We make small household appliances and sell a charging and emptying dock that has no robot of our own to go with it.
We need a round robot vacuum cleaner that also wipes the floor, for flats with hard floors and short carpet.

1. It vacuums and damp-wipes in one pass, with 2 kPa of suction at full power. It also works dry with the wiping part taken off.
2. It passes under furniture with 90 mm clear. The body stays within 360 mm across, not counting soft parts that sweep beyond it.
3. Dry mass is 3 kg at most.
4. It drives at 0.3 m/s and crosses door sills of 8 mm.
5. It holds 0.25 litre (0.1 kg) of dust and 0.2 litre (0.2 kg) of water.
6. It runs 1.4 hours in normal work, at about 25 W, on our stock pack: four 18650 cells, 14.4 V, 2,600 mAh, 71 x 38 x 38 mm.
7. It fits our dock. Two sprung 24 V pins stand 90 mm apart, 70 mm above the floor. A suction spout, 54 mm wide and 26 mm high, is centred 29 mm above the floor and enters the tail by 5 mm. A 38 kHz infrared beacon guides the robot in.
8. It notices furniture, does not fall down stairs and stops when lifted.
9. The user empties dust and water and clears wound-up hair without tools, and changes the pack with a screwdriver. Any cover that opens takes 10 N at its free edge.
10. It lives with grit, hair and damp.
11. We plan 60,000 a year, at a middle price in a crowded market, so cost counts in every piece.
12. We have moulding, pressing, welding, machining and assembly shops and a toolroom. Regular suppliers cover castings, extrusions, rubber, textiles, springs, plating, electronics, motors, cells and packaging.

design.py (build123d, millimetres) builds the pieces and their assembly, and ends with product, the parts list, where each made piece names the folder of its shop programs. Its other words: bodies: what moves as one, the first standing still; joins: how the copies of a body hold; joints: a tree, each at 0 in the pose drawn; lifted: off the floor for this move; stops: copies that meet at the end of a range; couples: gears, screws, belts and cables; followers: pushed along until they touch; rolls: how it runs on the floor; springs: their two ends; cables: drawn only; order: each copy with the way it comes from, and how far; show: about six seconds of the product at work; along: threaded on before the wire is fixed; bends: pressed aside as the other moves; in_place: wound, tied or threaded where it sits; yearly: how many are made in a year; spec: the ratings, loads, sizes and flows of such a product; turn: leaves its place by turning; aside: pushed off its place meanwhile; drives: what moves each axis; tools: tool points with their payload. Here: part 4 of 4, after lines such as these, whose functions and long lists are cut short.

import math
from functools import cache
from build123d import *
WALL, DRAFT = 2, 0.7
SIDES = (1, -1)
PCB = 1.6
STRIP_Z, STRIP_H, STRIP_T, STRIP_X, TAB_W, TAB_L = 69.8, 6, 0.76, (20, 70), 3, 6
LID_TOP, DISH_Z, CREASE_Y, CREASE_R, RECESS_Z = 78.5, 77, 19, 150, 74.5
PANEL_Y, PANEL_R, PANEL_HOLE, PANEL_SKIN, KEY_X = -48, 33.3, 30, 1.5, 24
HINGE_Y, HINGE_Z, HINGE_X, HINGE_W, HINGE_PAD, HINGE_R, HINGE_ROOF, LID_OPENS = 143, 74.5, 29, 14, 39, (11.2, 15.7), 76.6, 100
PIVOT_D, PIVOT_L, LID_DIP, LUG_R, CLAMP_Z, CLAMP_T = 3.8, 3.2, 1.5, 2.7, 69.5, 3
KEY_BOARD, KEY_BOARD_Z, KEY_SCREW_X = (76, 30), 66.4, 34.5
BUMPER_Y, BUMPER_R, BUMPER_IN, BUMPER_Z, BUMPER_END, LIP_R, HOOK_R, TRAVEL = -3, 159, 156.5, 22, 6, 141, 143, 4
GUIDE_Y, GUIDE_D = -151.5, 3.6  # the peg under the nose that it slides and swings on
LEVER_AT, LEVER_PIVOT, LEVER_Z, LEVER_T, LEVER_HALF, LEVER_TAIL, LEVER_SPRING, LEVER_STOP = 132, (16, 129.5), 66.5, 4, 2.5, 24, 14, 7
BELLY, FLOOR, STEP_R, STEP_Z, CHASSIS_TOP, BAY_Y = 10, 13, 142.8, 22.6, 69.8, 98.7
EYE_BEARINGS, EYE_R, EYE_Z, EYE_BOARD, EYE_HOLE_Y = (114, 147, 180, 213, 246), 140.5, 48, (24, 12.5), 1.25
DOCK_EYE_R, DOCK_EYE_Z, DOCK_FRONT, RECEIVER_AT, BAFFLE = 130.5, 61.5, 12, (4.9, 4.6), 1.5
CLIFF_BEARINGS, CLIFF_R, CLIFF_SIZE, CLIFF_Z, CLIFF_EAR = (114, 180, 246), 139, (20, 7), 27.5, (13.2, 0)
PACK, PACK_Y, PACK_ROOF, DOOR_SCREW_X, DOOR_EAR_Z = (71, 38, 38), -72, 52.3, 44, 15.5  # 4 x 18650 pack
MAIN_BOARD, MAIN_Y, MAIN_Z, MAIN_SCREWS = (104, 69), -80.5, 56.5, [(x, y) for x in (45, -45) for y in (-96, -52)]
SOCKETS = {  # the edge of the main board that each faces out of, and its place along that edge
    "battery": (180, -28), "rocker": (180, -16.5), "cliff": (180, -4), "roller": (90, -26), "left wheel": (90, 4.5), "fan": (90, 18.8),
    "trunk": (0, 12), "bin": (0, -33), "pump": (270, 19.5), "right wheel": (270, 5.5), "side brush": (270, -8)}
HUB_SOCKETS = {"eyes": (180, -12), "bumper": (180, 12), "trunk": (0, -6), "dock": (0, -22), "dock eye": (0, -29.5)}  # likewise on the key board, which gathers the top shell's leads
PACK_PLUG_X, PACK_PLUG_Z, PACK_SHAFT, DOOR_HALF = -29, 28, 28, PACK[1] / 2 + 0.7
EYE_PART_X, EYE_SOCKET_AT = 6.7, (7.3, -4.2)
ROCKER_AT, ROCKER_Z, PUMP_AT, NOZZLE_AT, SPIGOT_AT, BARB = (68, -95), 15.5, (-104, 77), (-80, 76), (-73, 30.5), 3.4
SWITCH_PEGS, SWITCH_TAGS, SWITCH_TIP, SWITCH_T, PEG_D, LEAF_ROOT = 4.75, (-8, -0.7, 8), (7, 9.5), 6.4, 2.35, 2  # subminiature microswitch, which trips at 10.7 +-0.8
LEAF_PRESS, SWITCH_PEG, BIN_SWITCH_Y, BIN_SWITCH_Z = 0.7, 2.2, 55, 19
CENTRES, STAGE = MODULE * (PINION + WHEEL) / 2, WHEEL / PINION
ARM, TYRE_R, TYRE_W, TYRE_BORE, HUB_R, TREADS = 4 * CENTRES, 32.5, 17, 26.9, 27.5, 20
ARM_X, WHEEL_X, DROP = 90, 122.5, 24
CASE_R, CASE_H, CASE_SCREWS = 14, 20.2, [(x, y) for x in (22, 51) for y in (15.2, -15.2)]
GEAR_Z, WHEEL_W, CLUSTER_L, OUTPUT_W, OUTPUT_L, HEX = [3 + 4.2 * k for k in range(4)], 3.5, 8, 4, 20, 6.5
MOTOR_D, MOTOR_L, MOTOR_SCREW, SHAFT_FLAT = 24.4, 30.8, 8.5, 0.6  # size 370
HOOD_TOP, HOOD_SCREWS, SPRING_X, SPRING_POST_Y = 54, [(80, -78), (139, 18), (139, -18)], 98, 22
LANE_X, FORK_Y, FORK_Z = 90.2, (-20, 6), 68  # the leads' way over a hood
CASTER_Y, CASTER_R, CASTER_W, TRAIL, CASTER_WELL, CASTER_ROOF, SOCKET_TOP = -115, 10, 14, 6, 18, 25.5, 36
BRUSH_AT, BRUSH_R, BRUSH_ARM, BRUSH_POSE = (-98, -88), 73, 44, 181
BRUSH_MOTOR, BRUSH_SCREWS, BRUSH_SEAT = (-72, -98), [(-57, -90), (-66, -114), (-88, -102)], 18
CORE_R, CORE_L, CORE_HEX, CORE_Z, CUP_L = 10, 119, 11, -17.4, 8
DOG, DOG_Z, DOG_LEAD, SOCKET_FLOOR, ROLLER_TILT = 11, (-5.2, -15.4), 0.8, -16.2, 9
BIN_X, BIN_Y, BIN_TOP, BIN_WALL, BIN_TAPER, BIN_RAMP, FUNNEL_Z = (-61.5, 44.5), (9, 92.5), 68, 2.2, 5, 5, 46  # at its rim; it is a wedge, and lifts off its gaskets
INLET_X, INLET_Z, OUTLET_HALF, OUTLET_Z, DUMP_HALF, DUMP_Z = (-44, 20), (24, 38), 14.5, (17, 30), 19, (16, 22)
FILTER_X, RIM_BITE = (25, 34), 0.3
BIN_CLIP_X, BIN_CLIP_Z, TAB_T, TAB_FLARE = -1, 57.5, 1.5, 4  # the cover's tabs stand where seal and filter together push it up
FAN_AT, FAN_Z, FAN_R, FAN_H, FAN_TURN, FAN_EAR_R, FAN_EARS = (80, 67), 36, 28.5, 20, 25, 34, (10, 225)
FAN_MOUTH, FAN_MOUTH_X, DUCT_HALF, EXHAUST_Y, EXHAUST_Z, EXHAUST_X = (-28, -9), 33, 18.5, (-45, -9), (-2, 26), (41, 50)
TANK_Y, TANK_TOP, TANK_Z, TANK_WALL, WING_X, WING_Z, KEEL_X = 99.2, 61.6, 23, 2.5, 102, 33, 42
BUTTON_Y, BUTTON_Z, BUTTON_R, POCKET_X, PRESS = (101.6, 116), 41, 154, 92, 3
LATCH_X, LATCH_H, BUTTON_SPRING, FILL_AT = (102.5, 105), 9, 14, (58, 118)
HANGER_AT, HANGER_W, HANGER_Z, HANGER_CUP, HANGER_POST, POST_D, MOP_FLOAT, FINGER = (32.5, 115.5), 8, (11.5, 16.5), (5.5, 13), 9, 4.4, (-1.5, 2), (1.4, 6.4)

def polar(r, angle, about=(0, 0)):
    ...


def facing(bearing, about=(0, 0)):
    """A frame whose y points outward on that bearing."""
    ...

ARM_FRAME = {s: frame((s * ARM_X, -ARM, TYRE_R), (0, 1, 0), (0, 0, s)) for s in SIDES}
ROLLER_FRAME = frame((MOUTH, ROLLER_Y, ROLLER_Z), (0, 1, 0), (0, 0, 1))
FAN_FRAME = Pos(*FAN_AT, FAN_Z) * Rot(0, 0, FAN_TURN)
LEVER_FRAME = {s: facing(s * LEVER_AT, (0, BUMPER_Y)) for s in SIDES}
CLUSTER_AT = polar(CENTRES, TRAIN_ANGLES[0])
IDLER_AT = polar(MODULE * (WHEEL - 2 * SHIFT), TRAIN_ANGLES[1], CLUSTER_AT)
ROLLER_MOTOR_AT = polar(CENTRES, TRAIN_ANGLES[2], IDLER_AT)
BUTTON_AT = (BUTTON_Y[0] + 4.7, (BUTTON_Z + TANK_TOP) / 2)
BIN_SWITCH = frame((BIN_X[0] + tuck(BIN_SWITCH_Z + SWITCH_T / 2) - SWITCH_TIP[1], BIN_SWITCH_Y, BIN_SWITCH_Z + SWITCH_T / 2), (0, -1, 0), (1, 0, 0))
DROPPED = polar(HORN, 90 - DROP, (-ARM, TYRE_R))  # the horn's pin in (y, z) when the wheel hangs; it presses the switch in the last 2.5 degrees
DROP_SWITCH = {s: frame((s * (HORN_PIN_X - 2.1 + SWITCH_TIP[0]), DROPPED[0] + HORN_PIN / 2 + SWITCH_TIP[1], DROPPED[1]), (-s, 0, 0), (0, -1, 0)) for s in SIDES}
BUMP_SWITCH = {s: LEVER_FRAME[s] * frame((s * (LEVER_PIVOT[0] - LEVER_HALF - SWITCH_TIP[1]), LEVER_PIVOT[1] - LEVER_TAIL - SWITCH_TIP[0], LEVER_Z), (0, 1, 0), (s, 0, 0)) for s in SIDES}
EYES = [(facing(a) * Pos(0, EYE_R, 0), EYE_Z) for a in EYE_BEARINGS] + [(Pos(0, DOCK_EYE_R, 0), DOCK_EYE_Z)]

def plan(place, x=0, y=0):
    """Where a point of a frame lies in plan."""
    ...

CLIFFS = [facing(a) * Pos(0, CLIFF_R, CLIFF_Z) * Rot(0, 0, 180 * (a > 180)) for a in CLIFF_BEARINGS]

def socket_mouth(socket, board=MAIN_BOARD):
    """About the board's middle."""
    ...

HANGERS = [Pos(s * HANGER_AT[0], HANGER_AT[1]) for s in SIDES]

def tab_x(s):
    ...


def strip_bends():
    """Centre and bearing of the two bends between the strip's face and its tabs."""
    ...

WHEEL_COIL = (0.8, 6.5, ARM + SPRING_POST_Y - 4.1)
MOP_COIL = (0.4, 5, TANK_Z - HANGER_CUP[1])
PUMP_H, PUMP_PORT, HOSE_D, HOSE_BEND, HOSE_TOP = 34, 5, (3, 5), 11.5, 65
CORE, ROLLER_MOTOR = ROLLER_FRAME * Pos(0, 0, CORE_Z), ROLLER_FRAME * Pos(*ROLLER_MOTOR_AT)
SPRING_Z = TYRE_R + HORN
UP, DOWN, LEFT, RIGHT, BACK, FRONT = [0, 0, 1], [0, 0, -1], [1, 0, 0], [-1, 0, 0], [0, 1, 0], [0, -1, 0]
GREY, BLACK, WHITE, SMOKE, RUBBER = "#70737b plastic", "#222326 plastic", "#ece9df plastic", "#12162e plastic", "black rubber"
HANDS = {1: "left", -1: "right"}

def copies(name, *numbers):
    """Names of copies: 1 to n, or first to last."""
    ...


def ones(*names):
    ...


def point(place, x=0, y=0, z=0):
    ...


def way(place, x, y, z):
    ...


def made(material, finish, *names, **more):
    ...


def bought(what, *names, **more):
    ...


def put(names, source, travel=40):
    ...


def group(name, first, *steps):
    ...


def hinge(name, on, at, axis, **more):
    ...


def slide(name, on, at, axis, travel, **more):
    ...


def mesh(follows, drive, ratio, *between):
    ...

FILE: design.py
def side(s):
    """Bodies, joins, joints, gearing and steps of what exists once on each side."""
    n, hand, out, inward, arm = 1 + (s < 0), HANDS[s], [s, 0, 0], [-s, 0, 0], ARM_FRAME[s]
    my = lambda name: f"{name}-{n}"
    case, hood = f"{hand.title()} gear case-1", f"{hand.title()} hood-1"
    pins, gears, case_screws, motor_screws = [*copies("Gear pin", 2 * n - 1, 2 * n), my("Long gear pin"), my("Short gear pin")], [*copies("Cluster gear", 2 * n - 1, 2 * n), my("Zinc gear")], copies("Case screw", 4 * n - 3, 4 * n), copies("Motor screw", 2 * n - 1, 2 * n)
    train = [f"{hand} rotor", *[f"{hand} gear {k}" for k in (1, 2, 3)], f"{hand} wheel"]
    toothed_copies = [my("Pinion"), *gears, my("Output gear")]
    lever, (t, u) = LEVER_FRAME[s], LEVER_PIVOT
    return {
        "bodies": {f"{hand} arm": [case, *map(my, ("Gear cover", "Wheel motor", "Encoder board", "Bearing outer ring")), *pins, *case_screws, *motor_screws],
                   train[0]: [*map(my, ("Wheel motor shaft", "Pinion", "Encoder disc"))], **{body: [gear] for body, gear in zip(train[1:], gears)},
                   train[4]: [*map(my, ("Output gear", "Bearing inner ring", "Wheel hub", "Tyre", "Hub screw"))], f"{hand} lever": [my("Bumper lever")], f"{hand} button": [my("Tank button")]},
        # Pins, pinions and bearings are light fits, each shut in at both ends; a flat or hexagon carries every torque
        "joins": [*[[pin, case, "press"] for pin in pins], [my("Pinion"), my("Wheel motor shaft"), "press"], [my("Encoder disc"), my("Wheel motor shaft"), "press"], [my("Encoder board"), my("Wheel motor"), "solder"],
                  [my("Bearing outer ring"), my("Gear cover"), "press"], [my("Bearing inner ring"), my("Output gear"), "press"], [my("Tyre"), my("Wheel hub"), "press"],
                  [my("Charging strip"), "Top shell-1", "glue"], [my("Hinge arm"), "Lid-1", "weld"], [my("Touch pad"), "Key board-1", "glue"], ["Mop plate-1", my("Mop hanger"), "snap"]],
        "joints": [hinge(f"{hand} arm", "frame", point(arm, 0, 0, 10), RIGHT, range=[0, DROP], lifted=True),
                   *[hinge(body, f"{hand} arm", point(arm, CENTRES * k, 0, z), LEFT) for k, (body, z) in enumerate(zip(train, (-10, *[z + 4 for z in GEAR_Z[:3]], CASE_H + 2)))],
                   hinge(f"{hand} lever", "frame", point(lever, s * t, u, LEVER_Z), [0, 0, s], range=[-1, 16]),
                   slide(f"{hand} button", "tank", [s * LATCH_X[0], *BUTTON_AT], inward, PRESS)],
        "stops": [{"joint": f"{hand} arm", "at": at, "between": [case, hood]} for at in (0, DROP)] + [{"joint": f"{hand} button", "at": at, "between": [my("Tank button"), "Tank-1"]} for at in (0, PRESS)]
                 + [{"joint": f"{hand} lever", "at": -1, "between": [my("Bumper lever"), "Top shell-1"]}],
        "couples": [mesh(train[k], train[k + 1], -STAGE, toothed_copies[k], toothed_copies[k + 1]) for k in (3, 2, 1, 0)],
        "followers": [{"joint": f"{hand} lever", "between": [my("Bumper lever"), "Bumper-1"], "toward": -1}],
        "springs": [{"copy": my("Wheel spring"), "from": ["frame", [s * SPRING_X, SPRING_POST_Y - 2.2, SPRING_Z]], "to": [f"{hand} arm", [s * SPRING_X, SPRING_POST_Y - 2.2 - WHEEL_COIL[2], SPRING_Z]]},
                    {"copy": my("Lever spring"), "from": ["frame", point(lever, 0, u - LEVER_HALF - LEVER_SPRING, LEVER_Z)], "to": [f"{hand} lever", point(lever, 0, u - LEVER_HALF, LEVER_Z)]},
                    {"copy": my("Button spring"), "from": ["tank", [s * POCKET_X, *BUTTON_AT]], "to": [f"{hand} button", [s * (POCKET_X + BUTTON_SPRING), *BUTTON_AT]]},
                    {"copy": my("Mop spring"), "from": ["tank", point(HANGERS[n - 1], z=TANK_Z)], "to": ["mop", point(HANGERS[n - 1], z=TANK_Z - MOP_COIL[2])]}],
        "drives": [{"joint": train[4], "by": [my("Wheel motor"), my("Wheel motor shaft")], "rated": 0.18, "peak": 0.6, "speed": 530}],
        "order": [group(f"{hand} cover", my("Gear cover"), put([my("Bearing outer ring"), my("Bearing inner ring")], inward)),
                  group(f"{hand} wheel", my("Wheel hub"), put(my("Tyre"), out)),
                  group(f"{hand} motor", [my("Wheel motor"), my("Wheel motor shaft")], put(my("Encoder board"), inward), put(my("Encoder disc"), inward)),
                  group(f"{hand} drive", case, put(f"@{hand} motor", inward), put(motor_screws, out), put(my("Pinion"), out), put(pins, out), *[put(gear, out) for gear in toothed_copies[1:]],
                        put(f"@{hand} cover", out), put(case_screws, out), put(f"@{hand} wheel", out), put(my("Hub screw"), out)),
                  group(f"{hand} hood", hood, put([my("Drop switch"), f"Switch leaf-{n + 2}"], UP), put(f"Switch screw-{n + 2}", UP)),
                  group(f"{hand} lever", my("Bumper lever"), put(my("Lever spring"), way(lever, 0, -1, 0))),
                  group(f"{hand} button", my("Tank button"), put(my("Button spring"), inward))],
    }


BOTH = [side(s) for s in SIDES]


def both(key):
    return [item for one in BOTH for item in one[key]]


SMALL_THREAD = [{"male": True, "d": 2.2, "pitch": -0.99, "from": [0, 0, 0], "to": [0, 0, -6.5]}]
MOTOR_THREADS = [{"male": False, "d": 3, "pitch": 0.5, "from": [s * MOTOR_SCREW, 0, 0], "to": [s * MOTOR_SCREW, 0, -3.5]} for s in SIDES]
WHEEL_MOTOR, ROLLER_MOTOR_NAME = "DC motor RS-370 12 V 5600 rpm 3 W", "DC motor RS-370 12 V 9500 rpm 7 W"
GEARMOTOR, BLOWER = "geared DC motor 12 V 1 W, 45:1, 160 rpm, square shaft with notched corners", "brushless motor with blower fan and driver, 14.4 V 18 W, 2 kPa, 23000 rpm"
MICROSWITCH = "subminiature lever microswitch 30 V 0.1 A, 0.16 N"
BLADES, ROWS, TUFTS, TAPES = copies("Roller blade", 3), copies("Bristle row", 3), copies("Bristle tuft", 3), copies("Hook tape", 3)
EXHAUST_WAY = way(FAN_FRAME, 1, 0, 0)

POWER, SIGNAL = ("red rubber", "black rubber"), ("#d8d8d2 rubber", "#2f5fae rubber")
PLUG_Z, HUB_Z, LOW_LANE, OVER_BAY = MAIN_Z + PCB + 2.5, KEY_BOARD_Z + PCB + 1.3, CLIFF_Z + 11.5, (CHASSIS_TOP + RECESS_Z - WALL) / 2


def runs_of(corners):
    return [(Vector(b) - Vector(a)).normalized() for a, b in zip(corners, corners[1:])]


def wire(d, finish, *corners, end="frame"):
    """Straight runs with a bend of 3.3 d at each corner."""
    corners, runs = [Vector(corner) for corner in corners], runs_of(corners)
    stations = [(corners[0], runs[0])]
    for corner, before, after in zip(corners[1:], runs, runs[1:]):
        reach = 3.3 * d * math.tan(math.radians(before.get_angle(after)) / 2)
        stations += [(corner - before * reach, before), (corner + after * reach, after)]
    stations.append((corners[-1], runs[-1]))
    return {"d": d, "finish": finish, "through": [[end if at is corners[-1] else "frame", [round(v, 2) for v in at], [round(v, 3) for v in run]] for at, run in stations]}


def pair(d, finishes, *corners, tails=((), ()), end="frame"):
    """Two wires side by side; at the last corner they may part, each to its own tag."""
    runs = runs_of(corners)
    beside = runs[0].cross(Vector(UP)).normalized() * (d / 2 + 0.05)
    offsets = [beside]
    for before, after in zip(runs, runs[1:]):
        mitre = beside.dot(after) / (1 + before.dot(after))
        offsets.append(beside - before * mitre)
        beside -= (before + after) * mitre
    return [wire(d, finish, *[Vector(corner) + offset * s for corner, offset in zip(corners, [*offsets, beside])], *tail, end=end) for s, finish, tail in zip(SIDES, finishes, tails)]


def plug(name, out, aside=0):
    """A socket's mouth on the main board, and a point so far in front of it."""
    x, y = socket_mouth(SOCKETS[name])
    return [point(facing(SOCKETS[name][0], (x, y + MAIN_Y)), aside, reach, PLUG_Z) for reach in (0, out)]


def hub(name, out, aside=0):
    """Likewise on the key board."""
    x, y = socket_mouth(HUB_SOCKETS[name], KEY_BOARD)
    return [point(facing(HUB_SOCKETS[name][0], (x, y + PANEL_Y)), aside, reach, HUB_Z) for reach in (0, out)]


def drop(place, lane, z):
    """From a lane straight down or up into a socket or onto a tag."""
    return (*place, lane), (*place, z)


def onto_tags(switch, lane, z):
    return [drop(plan(switch, x, -5.5), lane, z) for x in SWITCH_TAGS[:2]]


def into_eye(k):
    return drop(plan(EYES[k][0], *EYE_SOCKET_AT), HUB_Z, EYE_Z + PCB + 4.3)


def side_leads(s):
    hand, encoder_x, tab = HANDS[s], s * (ARM_X - MOTOR_L - 5.2), (tab_x(s)[1], strip_bends()[1][0][1] - TAB_L, STRIP_Z)
    wheel = lambda aside, z, y: (*plug(f"{hand} wheel", 9, s * aside), (encoder_x, y, z), (encoder_x, -ARM - 10, z))
    lane = -69.5 + 3 * s
    to_bay = [(lane, -6 + 3 * s, OVER_BAY), *{1: [(lane, 101, OVER_BAY), (58, 101, OVER_BAY)], -1: [(lane, 108, OVER_BAY)]}[s]]
    return [
        *pair(1.3, POWER, *wheel(-4, TYRE_R + 3.5, -77), end=f"{hand} arm"), *pair(1, SIGNAL, *wheel(1, TYRE_R - 3, -83), end=f"{hand} arm"),
        *pair(1, SIGNAL, *plug(f"{hand} wheel", 16, 6 * s), (s * 80, -76, 58), (s * 111, -70, 62), (s * 113, -48, 70), tails=onto_tags(DROP_SWITCH[s], 70, DROPPED[1] + 1)[::s]),
        *pair(1, SIGNAL, *plug("cliff", 7, -4 * s), (SOCKETS["cliff"][1] + 4 * s, -120, LOW_LANE), (s * 60, -113, LOW_LANE), (s * 85, -111, LOW_LANE), (s * 119.6, -79, LOW_LANE), *drop(plan(CLIFFS[1 - s]), LOW_LANE, CLIFF_Z + 6)),
        *pair(0.9, SIGNAL, *hub("eyes", 12, -1.9 * s), *into_eye(2 - s)),
        *pair(0.9, SIGNAL, *hub("eyes", 5, -3.8 * s), (s * 45, -68, OVER_BAY), (s * 60, -56, OVER_BAY), (s * 108, -56, OVER_BAY), *into_eye(2 - 2 * s)),
        *pair(1, SIGNAL, *hub("bumper", 8, -1.1 * s), (s * 46, -71, HUB_Z - 1.5), (s * 68, -50, LEVER_Z), tails=[[point(BUMP_SWITCH[s], x, y) for y in (-16, -6.2)] for x in SWITCH_TAGS[:2]][::s]),
        wire(1.1, POWER[s < 0], *hub("dock", 14 + s, 0.6 * s), *to_bay, (tab[0], 122, STRIP_Z), tab),
    ]


# Rails
#   pack, 14.4 V, 2.3 A, 5.4 A at most: battery, 4 A fuse and rocker switch, on plugs for 10 A; the rocker cuts the motor rail
#     wheel motors, 0.3 A each, limited to 0.77 A, which is their peak torque: a DRV8870 each, wheel leads
#     roller motor, 0.6 A, limited to 2.06 A, likewise: a DRV8870 and a 1.1 A resetting fuse, roller lead on a plug for 3 A
#     side brush motor, 0.1 A: a MOSFET with diode and shunt, and a 0.15 A resetting fuse, side brush lead
#     fan, 1.25 A: its own driver, fan lead with speed input and pulse
#   5 V, 0.5 A: step-down converter, fed through a diode each from the motor rail and the dock; pump, 0.12 A: MOSFET, pump lead
#   3.3 V, 0.35 A: regulator; controller, gyroscope and radio, and on the controller's inputs
#     encoders and drop switches: wheel leads; cliff sensors: cliff leads; bin switch: bin lead;
#     keys, infrared boards, dock board and bumper switches: a lead each to the key board, and from there the trunk
#   dock, 24 V, 0.65 A: charging strips, dock leads, trunk, charger chip (16.8 V, 0.67 A; it reads the pack's thermistor and needs no controller), pack
CABLES = [
    *pair(1.8, POWER, *plug("battery", 13), (PACK_PLUG_X, MAIN_Y - MAIN_BOARD[1] / 2 - 13, 42.5), *drop((PACK_PLUG_X, PACK_Y - PACK[1] / 2 - 3), 42.5, PACK_PLUG_Z)),
    *pair(1.8, POWER, *plug("rocker", 13), (SOCKETS["rocker"][1], -128, 45), (22, -112, 45), (54, -108, 45), tails=[drop((ROCKER_AT[0] + 3.5 * s, ROCKER_AT[1]), 45, ROCKER_Z + 17) for s in SIDES]),
    *side_leads(1), *side_leads(-1),
    *pair(1.5, POWER, *plug("roller", 13), (65, -84, 51), (65, -66, 51), (52, -44.5, 51), (33, -44, 54), tails=[[point(ROLLER_MOTOR, 0, -9 * s, -MOTOR_L - back) for back in (8, 2)] for s in SIDES]),
    *pair(1.3, POWER, *plug("side brush", 11), (BRUSH_MOTOR[0] + 8, BRUSH_MOTOR[1] + 4, BRUSH_SEAT + 25)),
    *pair(1.2, POWER, *plug("pump", 35), (-87, -38, PLUG_Z), (-LANE_X, -28, PLUG_Z), (-LANE_X, 42, PLUG_Z), (-88, 58, 28), (*polar(10.2, -50, PUMP_AT), 28)),
    *[lead for d, colours, k in ((1.5, POWER, 0), (1, SIGNAL, 1)) for lead in pair(d, colours, *plug("fan", 30 + 3 * k, 4 * k - 2), (87, -45, PLUG_Z + 3 * k), *[(LANE_X, y, PLUG_Z + 3 * k) for y in (-28, 14)], *[point(FAN_FRAME, -9, y, FAN_H + 9.8 + 1.8 * k) for y in (-35, -5)])],
    *pair(1, SIGNAL, *plug("cliff", 9), (SOCKETS["cliff"][1], -126, LOW_LANE), *drop(plan(CLIFFS[1]), LOW_LANE, CLIFF_Z + 6)),
    *pair(0.9, SIGNAL, *hub("eyes", 22), *[(-9.4, y, HUB_Z) for y in (-93, -120)], *into_eye(2)),
    *pair(1, SIGNAL, *plug("bin", 16), (-68, -14, 58), (-68, 22, 40), (-72, 38, 36), tails=onto_tags(BIN_SWITCH, 33, BIN_SWITCH_Z + SWITCH_T / 2 + 1)),
    # The trunk's 20 cores are all that joins top shell and chassis. It is 280 long and coils over the roller: it is plugged in while the shell lies beside the chassis
    wire(4, "black rubber", *plug("trunk", 41), (-58, -5, 50), (-58, -32, 50), (26, -32, 52), (26, -4, 66), *hub("trunk", 29)[::-1]),
    *pair(1, SIGNAL, *hub("dock eye", 11), *[(-69.5, y, OVER_BAY) for y in (-6, 106)], *[point(EYES[5][0], EYE_SOCKET_AT[0], y, DOCK_EYE_Z + PCB + 1.5) for y in (-22, -7.5)]),
]

product = {
    "name": "Robot vacuum and mop",
    "yearly": 60000,
    "pieces": {
        **made("ABS", GREY, "Top shell", "Bumper", "Bumper strip", "Tank", "Tank cover"),
        **made("PC", "#777b83 plastic", "Lid", "Hinge arm"),
        **made("ABS", BLACK, "Chassis", "Battery door", "Water spigot", "Left hood", "Right hood", "Wheel hub", "Roller housing", "Roller core", "Drive cap", "Idle cap", "Brush guard", "Suction duct", "Mop plate"),
        **made("ABS", "clear", "Dust bin", "Bin cover"),
        **made("ABS", "#e0202c plastic", "Tank button"),
        **made("PC", "#c3c7cc plastic", "Key panel"),
        **made("PC", SMOKE, "Window band", "Rear window"),
        **made("PA6-GF30", BLACK, "Left gear case", "Right gear case", "Gear cover", "Roller gear plate", "Roller gear cover", "Output gear", "Hinge clamp"),
        **made("zinc", "zinc", "Zinc gear"),
        **made("acetal (POM)", WHITE, "Cluster gear", "Idler gear", "Bumper lever", "Bearing block", "Drive dog", "Mop hanger"),
        **made("acetal (POM)", BLACK, "Caster fork"),
        **made("PA6", WHITE, "Pinion", "Caster roller"),
        **made("TPU", "#55575c plastic", "Side brush"),
        **made("TPE", RUBBER, "Exhaust duct"),
        **made("rubber NR", RUBBER, "Tyre"),
        **made("rubber EPDM", "#85888f rubber", "Bumper rib", "Roller blade", "Squeegee", "Inlet flap", "Dump flap", "Port flap"),
        **made("silicone", "#8d9096 rubber", "Filler plug"),
        **made("foam", "black foam", "Bin seal", "Inlet gasket", "Outlet gasket", "Dump gasket", "Port gasket", "Fan gasket", "Exhaust foam", "Battery pad"),
        **made("felt", "grey felt", "Felt washer", "Mop wick"),
        **made("fabric", "#c9ccd4 fabric", "Mop cloth", "Mop hem"),
        **made("brass C260", "nickel", "Charging strip"),
        **made("cold-heading steel C10C", "zinc steel", "Caster stem"),
        **made("stainless steel 304", "stainless steel", "Wheel spring", "Lever spring", "Button spring", "Mop spring"),
        **made("FR4", "green", "Main board", "Key board", "Infrared board", "Dock board"),
        **bought("TAPPING 2.9x9.5", "Shell screw", "Hub screw", "Dog screw", "Hood screw", "Housing screw", "Fan screw", "Door screw", "Main board screw", "Infrared board screw"),
        **bought("TAPPING 2.2x6.5", "Strip screw", "Case screw", "Gearmotor screw", "Pump screw", "Key board screw", "Cliff sensor screw"),
        **bought("TAPPING 2.2x9.5", "Plate screw", "Clamp screw"), **bought("TAPPING 2.2x13", "Switch screw"),
        **bought("stainless A2 flange head tapping screw 2.2 x 6.5", "Mop screw", finish="stainless steel", material="stainless steel 304", threads=SMALL_THREAD),
        **bought("flange head tapping screw 2.2 x 6.5", "Lever screw", "Spring screw", finish="zinc steel", material="steel", threads=SMALL_THREAD),
        **bought("ISO7045 M3x5", "Motor screw"),  # with a locking patch
        **bought("ISO2338 2x16", "Gear pin"), **bought("ISO2338 2x20", "Long gear pin"), **bought("ISO2338 2x12", "Short gear pin", "Roller gear pin"),
        **bought("knurled pin 3 x 20", "Caster pin", finish="stainless steel", material="stainless steel 304"), **bought("knurled pin with a flat head 3 x 12", "Roller pin", finish="stainless steel", material="stainless steel 304"),
        **bought("BEARING 688", "Bearing inner ring", "Bearing outer ring"), **bought("rubber O-ring 2.5 x 1", "Caster ring", finish=RUBBER, material="rubber EPDM"), **bought("MAGNET 6x2", "Magnet"), **bought("SWITCH rocker", "Power switch"),
        **bought(WHEEL_MOTOR, "Wheel motor", finish="zinc steel", grams=51, threads=MOTOR_THREADS), **bought(WHEEL_MOTOR, "Wheel motor shaft", finish="steel", grams=1.2),
        **bought(ROLLER_MOTOR_NAME, "Roller motor", finish="zinc steel", grams=56, threads=MOTOR_THREADS), **bought(ROLLER_MOTOR_NAME, "Roller motor shaft", finish="steel", grams=1.1),
        **bought("Hall encoder board for 370 motors, 3.3 V", "Encoder board", finish="green plastic", grams=2), **bought("encoder magnet disc 12 x 2.5, 14 poles", "Encoder disc", finish=BLACK, grams=1),
        **bought(GEARMOTOR, "Brush gearmotor", finish="#d9d6cb plastic", grams=52),
        **bought(GEARMOTOR, "Brush shaft", finish="steel", grams=4),
        **bought(BLOWER, "Fan", finish="#d5d6d8 plastic", grams=85), **bought(BLOWER, "Impeller", finish=WHITE, grams=25),
        **bought("micro diaphragm water pump 5 V 0.6 W, 20 x 34", "Pump", finish=BLACK, grams=24),
        **bought("lithium-ion battery pack 4S 18650, 14.4 V 2600 mAh, with protection and thermistor", "Battery", finish="#2a62c4 plastic", grams=200),
        **bought(MICROSWITCH, "Bumper switch", "Drop switch", "Bin switch", finish=BLACK, grams=2), **bought(MICROSWITCH, "Switch leaf", finish="stainless steel", flexible=True),
        **bought("reflective infrared cliff sensor module 3.3 V", "Cliff sensor", finish=SMOKE, grams=3),
        **bought("conductive foam pad 7 x 11, self-adhesive", "Touch pad", finish="grey foam", material="foam"),
        **bought("silicone hose 3 x 5", "Suction hose", "Drip hose", finish="#e4e6e8 rubber", material="silicone"),
        **bought("silicone slit valve with grommet for a 7 mm hole", "Tank valve", finish="#8d9096 rubber", material="silicone"),
        **bought("pleated air filter E11 with a closed-cell foam rim, 80 x 55 x 9", "Filter", finish="white paper", material="foam", grams=14),
        **bought("nylon bristle tuft 0.2 mm", "Bristle tuft", finish=BLACK, material="nylon bristle", grams=0.3),
        **bought("nylon bristle strip with a T back, 119 mm", "Bristle row", finish=BLACK, material="nylon bristle", grams=2),
        **bought("hook-and-loop tape 40 x 20, the hook side self-adhesive", "Hook tape", finish="grey fabric", material="fabric", grams=0.5),
    },
    "bodies": {
        "frame": ["Chassis-1"],
        **BOTH[0]["bodies"], **BOTH[1]["bodies"],
        "caster": ones("Caster fork", "Caster stem", "Caster ring"), "caster roller": ones("Caster roller", "Caster pin"),
        "side brush": ones("Brush shaft", "Side brush", "Felt washer") + TUFTS,
        "roller": ones("Roller core", "Drive cap", "Idle cap", "Roller pin", "Drive dog", "Dog screw") + ["Output gear-3", "Bearing inner ring-3"] + BLADES + ROWS,
        "roller gear": ["Zinc gear-3"], "roller idler": ["Idler gear-1"], "roller rotor": ["Roller motor shaft-1", "Pinion-3"], "fan": ["Impeller-1"],
        "bumper": ones("Bumper", "Window band", "Bumper rib", "Bumper strip") + copies("Strip screw", 4),
        "lid": ones("Lid", "Magnet") + copies("Hinge arm", 2),
        "bin": ones("Dust bin", "Bin cover", "Bin seal", "Filter", "Inlet flap", "Dump flap", "Dump gasket"),
        "tank": ones("Tank", "Tank cover", "Filler plug", "Tank valve", "Port flap", "Port gasket") + copies("Mop screw", 4) + copies("Button spring", 2) + copies("Mop spring", 2),
        "mop": ones("Mop plate", "Mop wick", "Mop cloth", "Mop hem") + copies("Mop hanger", 2) + TAPES,
    },
    "joins": both("joins") + [
        *[[*ones(a, b), how] for a, b, how in (
            ("Magnet", "Lid", "glue"), ("Key panel", "Top shell", "glue"), ("Rear window", "Top shell", "glue"), ("Window band", "Bumper", "glue"), ("Bumper rib", "Window band", "glue"),
            ("Caster stem", "Caster fork", "press"), ("Caster pin", "Caster roller", "press"), ("Caster ring", "Caster stem", "snap"), ("Side brush", "Brush shaft", "snap"), ("Drive cap", "Roller core", "glue"), ("Idle cap", "Roller core", "glue"),
            ("Roller pin", "Idle cap", "press"), ("Brush guard", "Chassis", "snap"), ("Squeegee", "Brush guard", "glue"), ("Inlet gasket", "Roller housing", "glue"), ("Bin cover", "Dust bin", "snap"),
            ("Inlet flap", "Dust bin", "glue"), ("Dump flap", "Dust bin", "glue"), ("Dump gasket", "Dust bin", "glue"), ("Bin seal", "Bin cover", "glue"), ("Port gasket", "Tank", "glue"), ("Outlet gasket", "Suction duct", "glue"), ("Fan gasket", "Suction duct", "glue"),
            ("Exhaust duct", "Fan", "press"), ("Exhaust foam", "Exhaust duct", "press"), ("Tank cover", "Tank", "weld"), ("Filler plug", "Tank cover", "press"), ("Tank valve", "Tank", "press"),
            ("Port flap", "Tank", "glue"), ("Mop hem", "Mop cloth", "sew"), ("Mop wick", "Mop plate", "press"), ("Water spigot", "Chassis", "glue"), ("Battery pad", "Chassis", "glue"), ("Power switch", "Chassis", "snap"),
            ("Suction hose", "Water spigot", "press"), ("Suction hose", "Pump", "press"), ("Drip hose", "Pump", "press"), ("Drip hose", "Chassis", "press"))],
        ["Magnet-2", "Top shell-1", "glue"], ["Pinion-3", "Roller motor shaft-1", "press"], ["Bearing outer ring-3", "Roller gear plate-1", "press"], ["Bearing inner ring-3", "Output gear-3", "press"],
        *[[pin, "Roller gear plate-1", "press"] for pin in copies("Roller gear pin", 2)], ["Roller gear pin-3", "Roller gear cover-1", "press"],
        *[[tuft_, "Side brush-1", "overmould"] for tuft_ in TUFTS],
        # Each tape is two that pull apart for washing, hooks on the plate and loops on the cloth
        *[join for tape in TAPES for join in ([tape, "Mop plate-1", "glue"], [tape, "Mop cloth-1", "sew"])],
    ],
    "joints": [
        hinge("caster", "frame", [0, CASTER_Y, SOCKET_TOP - 5], UP), hinge("caster roller", "caster", [0, CASTER_Y + TRAIL, CASTER_R], LEFT),
        hinge("side brush", "frame", [*BRUSH_AT, BRUSH_SEAT + 4], UP), hinge("fan", "frame", [*FAN_AT, FAN_Z + FAN_H], UP),
        *[hinge(name, "frame", point(ROLLER_FRAME, *at, z), LEFT) for name, at, z in (("roller", (0, 0), 0), ("roller gear", CLUSTER_AT, 6), ("roller idler", IDLER_AT, 9), ("roller rotor", ROLLER_MOTOR_AT, -10))],
        # Hit on a flank, the bumper swings 1 degree about its peg, which is 2.6 sideways, and works the near lever alone
        {"name": "bumper", "type": "turn-slide", "on": "frame", "moves": "bumper", "at": [0, GUIDE_Y, BUMPER_Z - 1], "axis": BACK, "about": UP, "range": {"slide": [0, TRAVEL], "turn": [-1, 1]}},
        hinge("lid", "frame", [0, HINGE_Y, HINGE_Z], RIGHT, range=[0, LID_OPENS], holds_by="hand"),  # two magnets hold it shut, and open it leans on its stop
        slide("bin", "frame", [BIN_CLIP_X, sum(BIN_Y) / 2, 40], UP, 70, comes_out=True, holds_by="hand", after={"lid": LID_OPENS}),  # its weight and its gaskets keep it down
        slide("tank", "frame", [0, TANK_Y + 15, TANK_Z], BACK, 70, comes_out=True, after={"left button": PRESS, "right button": PRESS}),
        {**slide("mop", "tank", [0, HANGER_AT[1], sum(HANGER_Z) / 2], UP, 0), "range": list(MOP_FLOAT), "lifted": True},  # springs and weight press the cloth on the floor with 4 N
    ] + both("joints"),
    "stops": both("stops") + [
        {"joint": "bumper.slide", "at": 0, "between": ones("Bumper", "Top shell")}, {"joint": "bumper.slide", "at": TRAVEL, "between": ones("Bumper strip", "Chassis")},
        {"joint": "bin", "at": 0, "between": ones("Dust bin", "Chassis")}, {"joint": "lid", "at": 0, "between": ones("Lid", "Top shell")}, {"joint": "lid", "at": LID_OPENS, "between": ones("Hinge arm", "Top shell")},
        *[{"joint": "mop", "at": at, "between": ones("Mop hanger", stop)} for at, stop in zip(MOP_FLOAT, ("Mop screw", "Tank"))],
    ],
    "couples": both("couples") + [mesh("roller gear", "roller", -STAGE, "Zinc gear-3", "Output gear-3"), mesh("roller idler", "roller gear", -1, "Idler gear-1", "Zinc gear-3"),
                                  mesh("roller rotor", "roller idler", -STAGE, "Pinion-3", "Idler gear-1")],
    "followers": both("followers"),
    "bends": [[leaf, cam] for leaf, cam in zip(copies("Switch leaf", 5), copies("Bumper lever", 2) + ones("Left gear case", "Right gear case", "Dust bin"))],
    "springs": both("springs"),
    "drives": both("drives") + [
        {"joint": "roller", "by": ones("Roller motor", "Roller motor shaft"), "rated": 0.04, "peak": 0.15, "speed": 6900},
        {"joint": "side brush", "by": ones("Brush gearmotor", "Brush shaft"), "rated": 0.035, "peak": 0.12, "speed": 960},
        {"joint": "fan", "by": ones("Fan", "Impeller"), "rated": 0.006, "peak": 0.012, "speed": 138000},
    ],
    "tools": [{"on": "Dust bin-1", "at": [(BIN_X[0] + FILTER_X[0]) / 2, sum(BIN_Y) / 2, 40], "payload_kg": 0.1}, {"on": "Tank-1", "at": [0, TANK_Y + 20, 43], "payload_kg": 0.2}],
    "rolls": {"along": FRONT, "wheels": [["left wheel", "Tyre-1"], ["right wheel", "Tyre-2"], ["caster roller", "Caster roller-1"]]},
    "cables": CABLES,
    "order": [
        *both("order"),
        # Units built beside the line
        group("caster", "Caster fork-1", put("Caster stem-1", UP), put("Caster roller-1", DOWN), put("Caster pin-1", LEFT)),
        group("suction", "Suction duct-1", put("Outlet gasket-1", RIGHT), put("Fan gasket-1", UP)),
        group("fan", ones("Fan", "Impeller"), put("Exhaust duct-1", EXHAUST_WAY), put("Exhaust foam-1", EXHAUST_WAY)),
        group("roller", "Roller core-1", *[put(strip, RIGHT, 140) for strip in BLADES + ROWS], put("Drive cap-1", LEFT), put("Idle cap-1", RIGHT), put("Bearing block-1", RIGHT), put("Roller pin-1", RIGHT)),
        group("roller cover", "Roller gear cover-1", put("Roller gear pin-3", RIGHT)),
        group("roller gearbox", "Roller gear plate-1", put(ones("Roller motor", "Roller motor shaft"), RIGHT), put(copies("Motor screw", 5, 6), LEFT), put("Pinion-3", LEFT),
              put(["Bearing outer ring-3", "Bearing inner ring-3"], LEFT), put(copies("Roller gear pin", 2), LEFT), put("Output gear-3", LEFT), put("Zinc gear-3", LEFT), put("Idler gear-1", LEFT),
              put("@roller cover", LEFT), put("Plate screw-3", LEFT), put("Drive dog-1", RIGHT), put("Dog screw-1", RIGHT)),
        group("roller unit", "Roller housing-1", put("Inlet gasket-1", BACK), put("@roller gearbox", LEFT, 50), put(copies("Plate screw", 2), LEFT)),
        group("bin cover", "Bin cover-1", put("Bin seal-1", DOWN)),
        group("bin", "Dust bin-1", {"put": ["Inlet flap-1"], "path": [[0, 10, 0], [0, 0, 60]]}, put("Dump flap-1", BACK), put("Dump gasket-1", BACK), put("Filter-1", UP, 70), put("@bin cover", UP)),
        group("lid", "Lid-1", put("Magnet-1", DOWN), put(copies("Hinge arm", 2), DOWN)), group("keys", "Key board-1", put(copies("Touch pad", 2), UP)),
        group("top", "Top shell-1", put("Magnet-2", UP), put("Key panel-1", UP), put("@keys", DOWN), put(copies("Key board screw", 2), DOWN),
              {"put": ["@lid"], "turn": {"at": [0, HINGE_Y, HINGE_Z], "axis": RIGHT, "angle": 90}, "path": [[0, 0, -LID_DIP], [0, -14, 0], [0, 0, 40]]},
              put(copies("Hinge clamp", 4), DOWN), put(copies("Clamp screw", 4), DOWN), put("Rear window-1", DOWN, 60), put(copies("Charging strip", 2), BACK),
              *[put([f"Bumper switch-{n}", f"Switch leaf-{n}"], DOWN) for n in (1, 2)], put(copies("Switch screw", 2), DOWN), put("@left lever", DOWN), put("@right lever", DOWN), put(copies("Lever screw", 2), DOWN),
              put([*copies("Infrared board", 5), "Dock board-1"], DOWN), put(copies("Infrared board screw", 6), DOWN)),
        group("bumper", "Bumper-1", put("Window band-1", FRONT, 140), put("Bumper rib-1", FRONT, 140)),
        group("guard", "Brush guard-1", put("Squeegee-1", UP)),
        group("side brush", TUFTS, {"put": ["Side brush-1"], "in_place": "poured"}),  # it is injected over the tufts in its mould
        group("cloth", "Mop cloth-1", put("Mop hem-1", UP)), group("mop", "Mop plate-1", put("Mop wick-1", UP), put(TAPES, DOWN), put("@cloth", FRONT, 120)),

        # The line
        group("robot", "Chassis-1", put("@caster", DOWN), put("Caster ring-1", UP), put(copies("Cliff sensor", 3), UP, 70), put(copies("Cliff sensor screw", 3), UP, 70),
              put("Power switch-1", DOWN), put(["Bin switch-1", "Switch leaf-5"], UP, 70), put("Switch screw-5", UP, 70), put("Water spigot-1", FRONT, 18), put("Pump-1", UP, 70), put("Pump screw-1", UP, 70),
              put("Drip hose-1", UP), {"put": ["Suction hose-1"], "in_place": "threaded"},  # it is bent by hand and pushed onto both barbs
              put(ones("Brush gearmotor", "Brush shaft"), UP, 70), put(copies("Gearmotor screw", 3), UP, 70), put("@suction", UP, 70), put("@fan", UP), put(copies("Fan screw", 2), UP),
              put("@left drive", UP, 80), put("@right drive", UP, 80), put("@left hood", UP), put("@right hood", UP), put(copies("Hood screw", 6), UP, 50),
              put(copies("Wheel spring", 2), UP), put(copies("Spring screw", 2), UP), put("@roller unit", UP, 80), put(copies("Housing screw", 4), DOWN),
              put("Main board-1", UP), put(copies("Main board screw", 4), UP), put("@bin", UP, 70), put("@top", UP, 70), put(copies("Shell screw", 6), DOWN, 70),
              put("@bumper", UP, 70), put("Bumper strip-1", DOWN), put(copies("Strip screw", 4), DOWN),
              put("Battery pad-1", DOWN, 60), put("Battery-1", DOWN, 60), put("Battery door-1", DOWN), put(copies("Door screw", 2), DOWN),
              {"put": ["@roller"], "turn": {"at": point(ROLLER_FRAME, 0, 0, DOG_Z[1] + CUP_L / 2), "axis": FRONT, "angle": ROLLER_TILT}, "path": [[-7.4, 0, -1.2], [0, 0, -2.4], [-2.6, 0, -0.4], [0, 0, -50]]},
              put("@guard", DOWN), put("Felt washer-1", DOWN), put("@side brush", DOWN)),
        # The tank goes on last, and the hooks' lead-ins push its buttons in. It is the tank that slides, not the robot
        {"put": ["Tank-1"]}, put("Tank valve-1", FRONT), put("Port flap-1", BACK), put("Port gasket-1", FRONT), put("@left button", UP), put("@right button", UP), put("Tank cover-1", UP), put("Filler plug-1", UP),
        put(copies("Mop spring", 2), DOWN), put(copies("Mop hanger", 2), DOWN), put(copies("Mop screw", 4), DOWN), put("@mop", DOWN),
        {**put("@robot", FRONT, 120), "aside": {"Tank button-1": [-PRESS, 0, 0], "Tank button-2": [PRESS, 0, 0]}},
    ],
    "show": [
        {"move": {"roll": 260, "side brush": 900, "roller": -2160, "fan": 3600}, "seconds": 2, "steady": True},
        {"move": {"bumper.slide": TRAVEL}, "seconds": 0.3}, {"move": {"bumper.slide": 0}, "seconds": 0.2}, {"move": {"bumper.turn": 1}, "seconds": 0.2},
        {"move": {"bumper.turn": 0, "roll": 60, "caster": 180, "side brush": 1440, "roller": -3600, "fan": 6120}, "seconds": 1.4},
        {"move": {"lid": LID_OPENS}, "seconds": 0.9}, {"move": {"bin": 70}, "seconds": 0.7},
        {"move": {"left button": PRESS, "right button": PRESS}, "seconds": 0.3}, {"move": {"tank": 60}, "seconds": 0.7},
    ],
    "spec": {"grams": 2500, "volts": 14.4, "watts": 25, "run_hours": 1.4,
             "loads": [{"joint": "lid", "newtons": 10}],  # at the open lid's tip; the robot tips over its tail at 10 N
             "flows": [  # air from the filter to the exhaust foam; water from the tank to the pump, and on to the mop
                 {"of": "air", "bar": 0.02, "in": [BIN_X[1] - 1, FAN_AT[1], sum(OUTLET_Z) / 2], "out": point(FAN_FRAME, EXHAUST_X[0] - 2, sum(EXHAUST_Y) / 2, sum(EXHAUST_Z) / 2), "bore": 5},
                 {"of": "water", "bar": 0.1, "in": [*FILL_AT, TANK_TOP - 15], "out": [PUMP_AT[0], PUMP_AT[1] - PUMP_PORT, FLOOR + PUMP_H + 2], "bore": 1.2},
                 {"of": "water", "bar": 0.3, "in": [PUMP_AT[0], PUMP_AT[1] + PUMP_PORT, FLOOR + PUMP_H + 2], "out": [*NOZZLE_AT, BELLY + 1], "bore": 1}]},
}
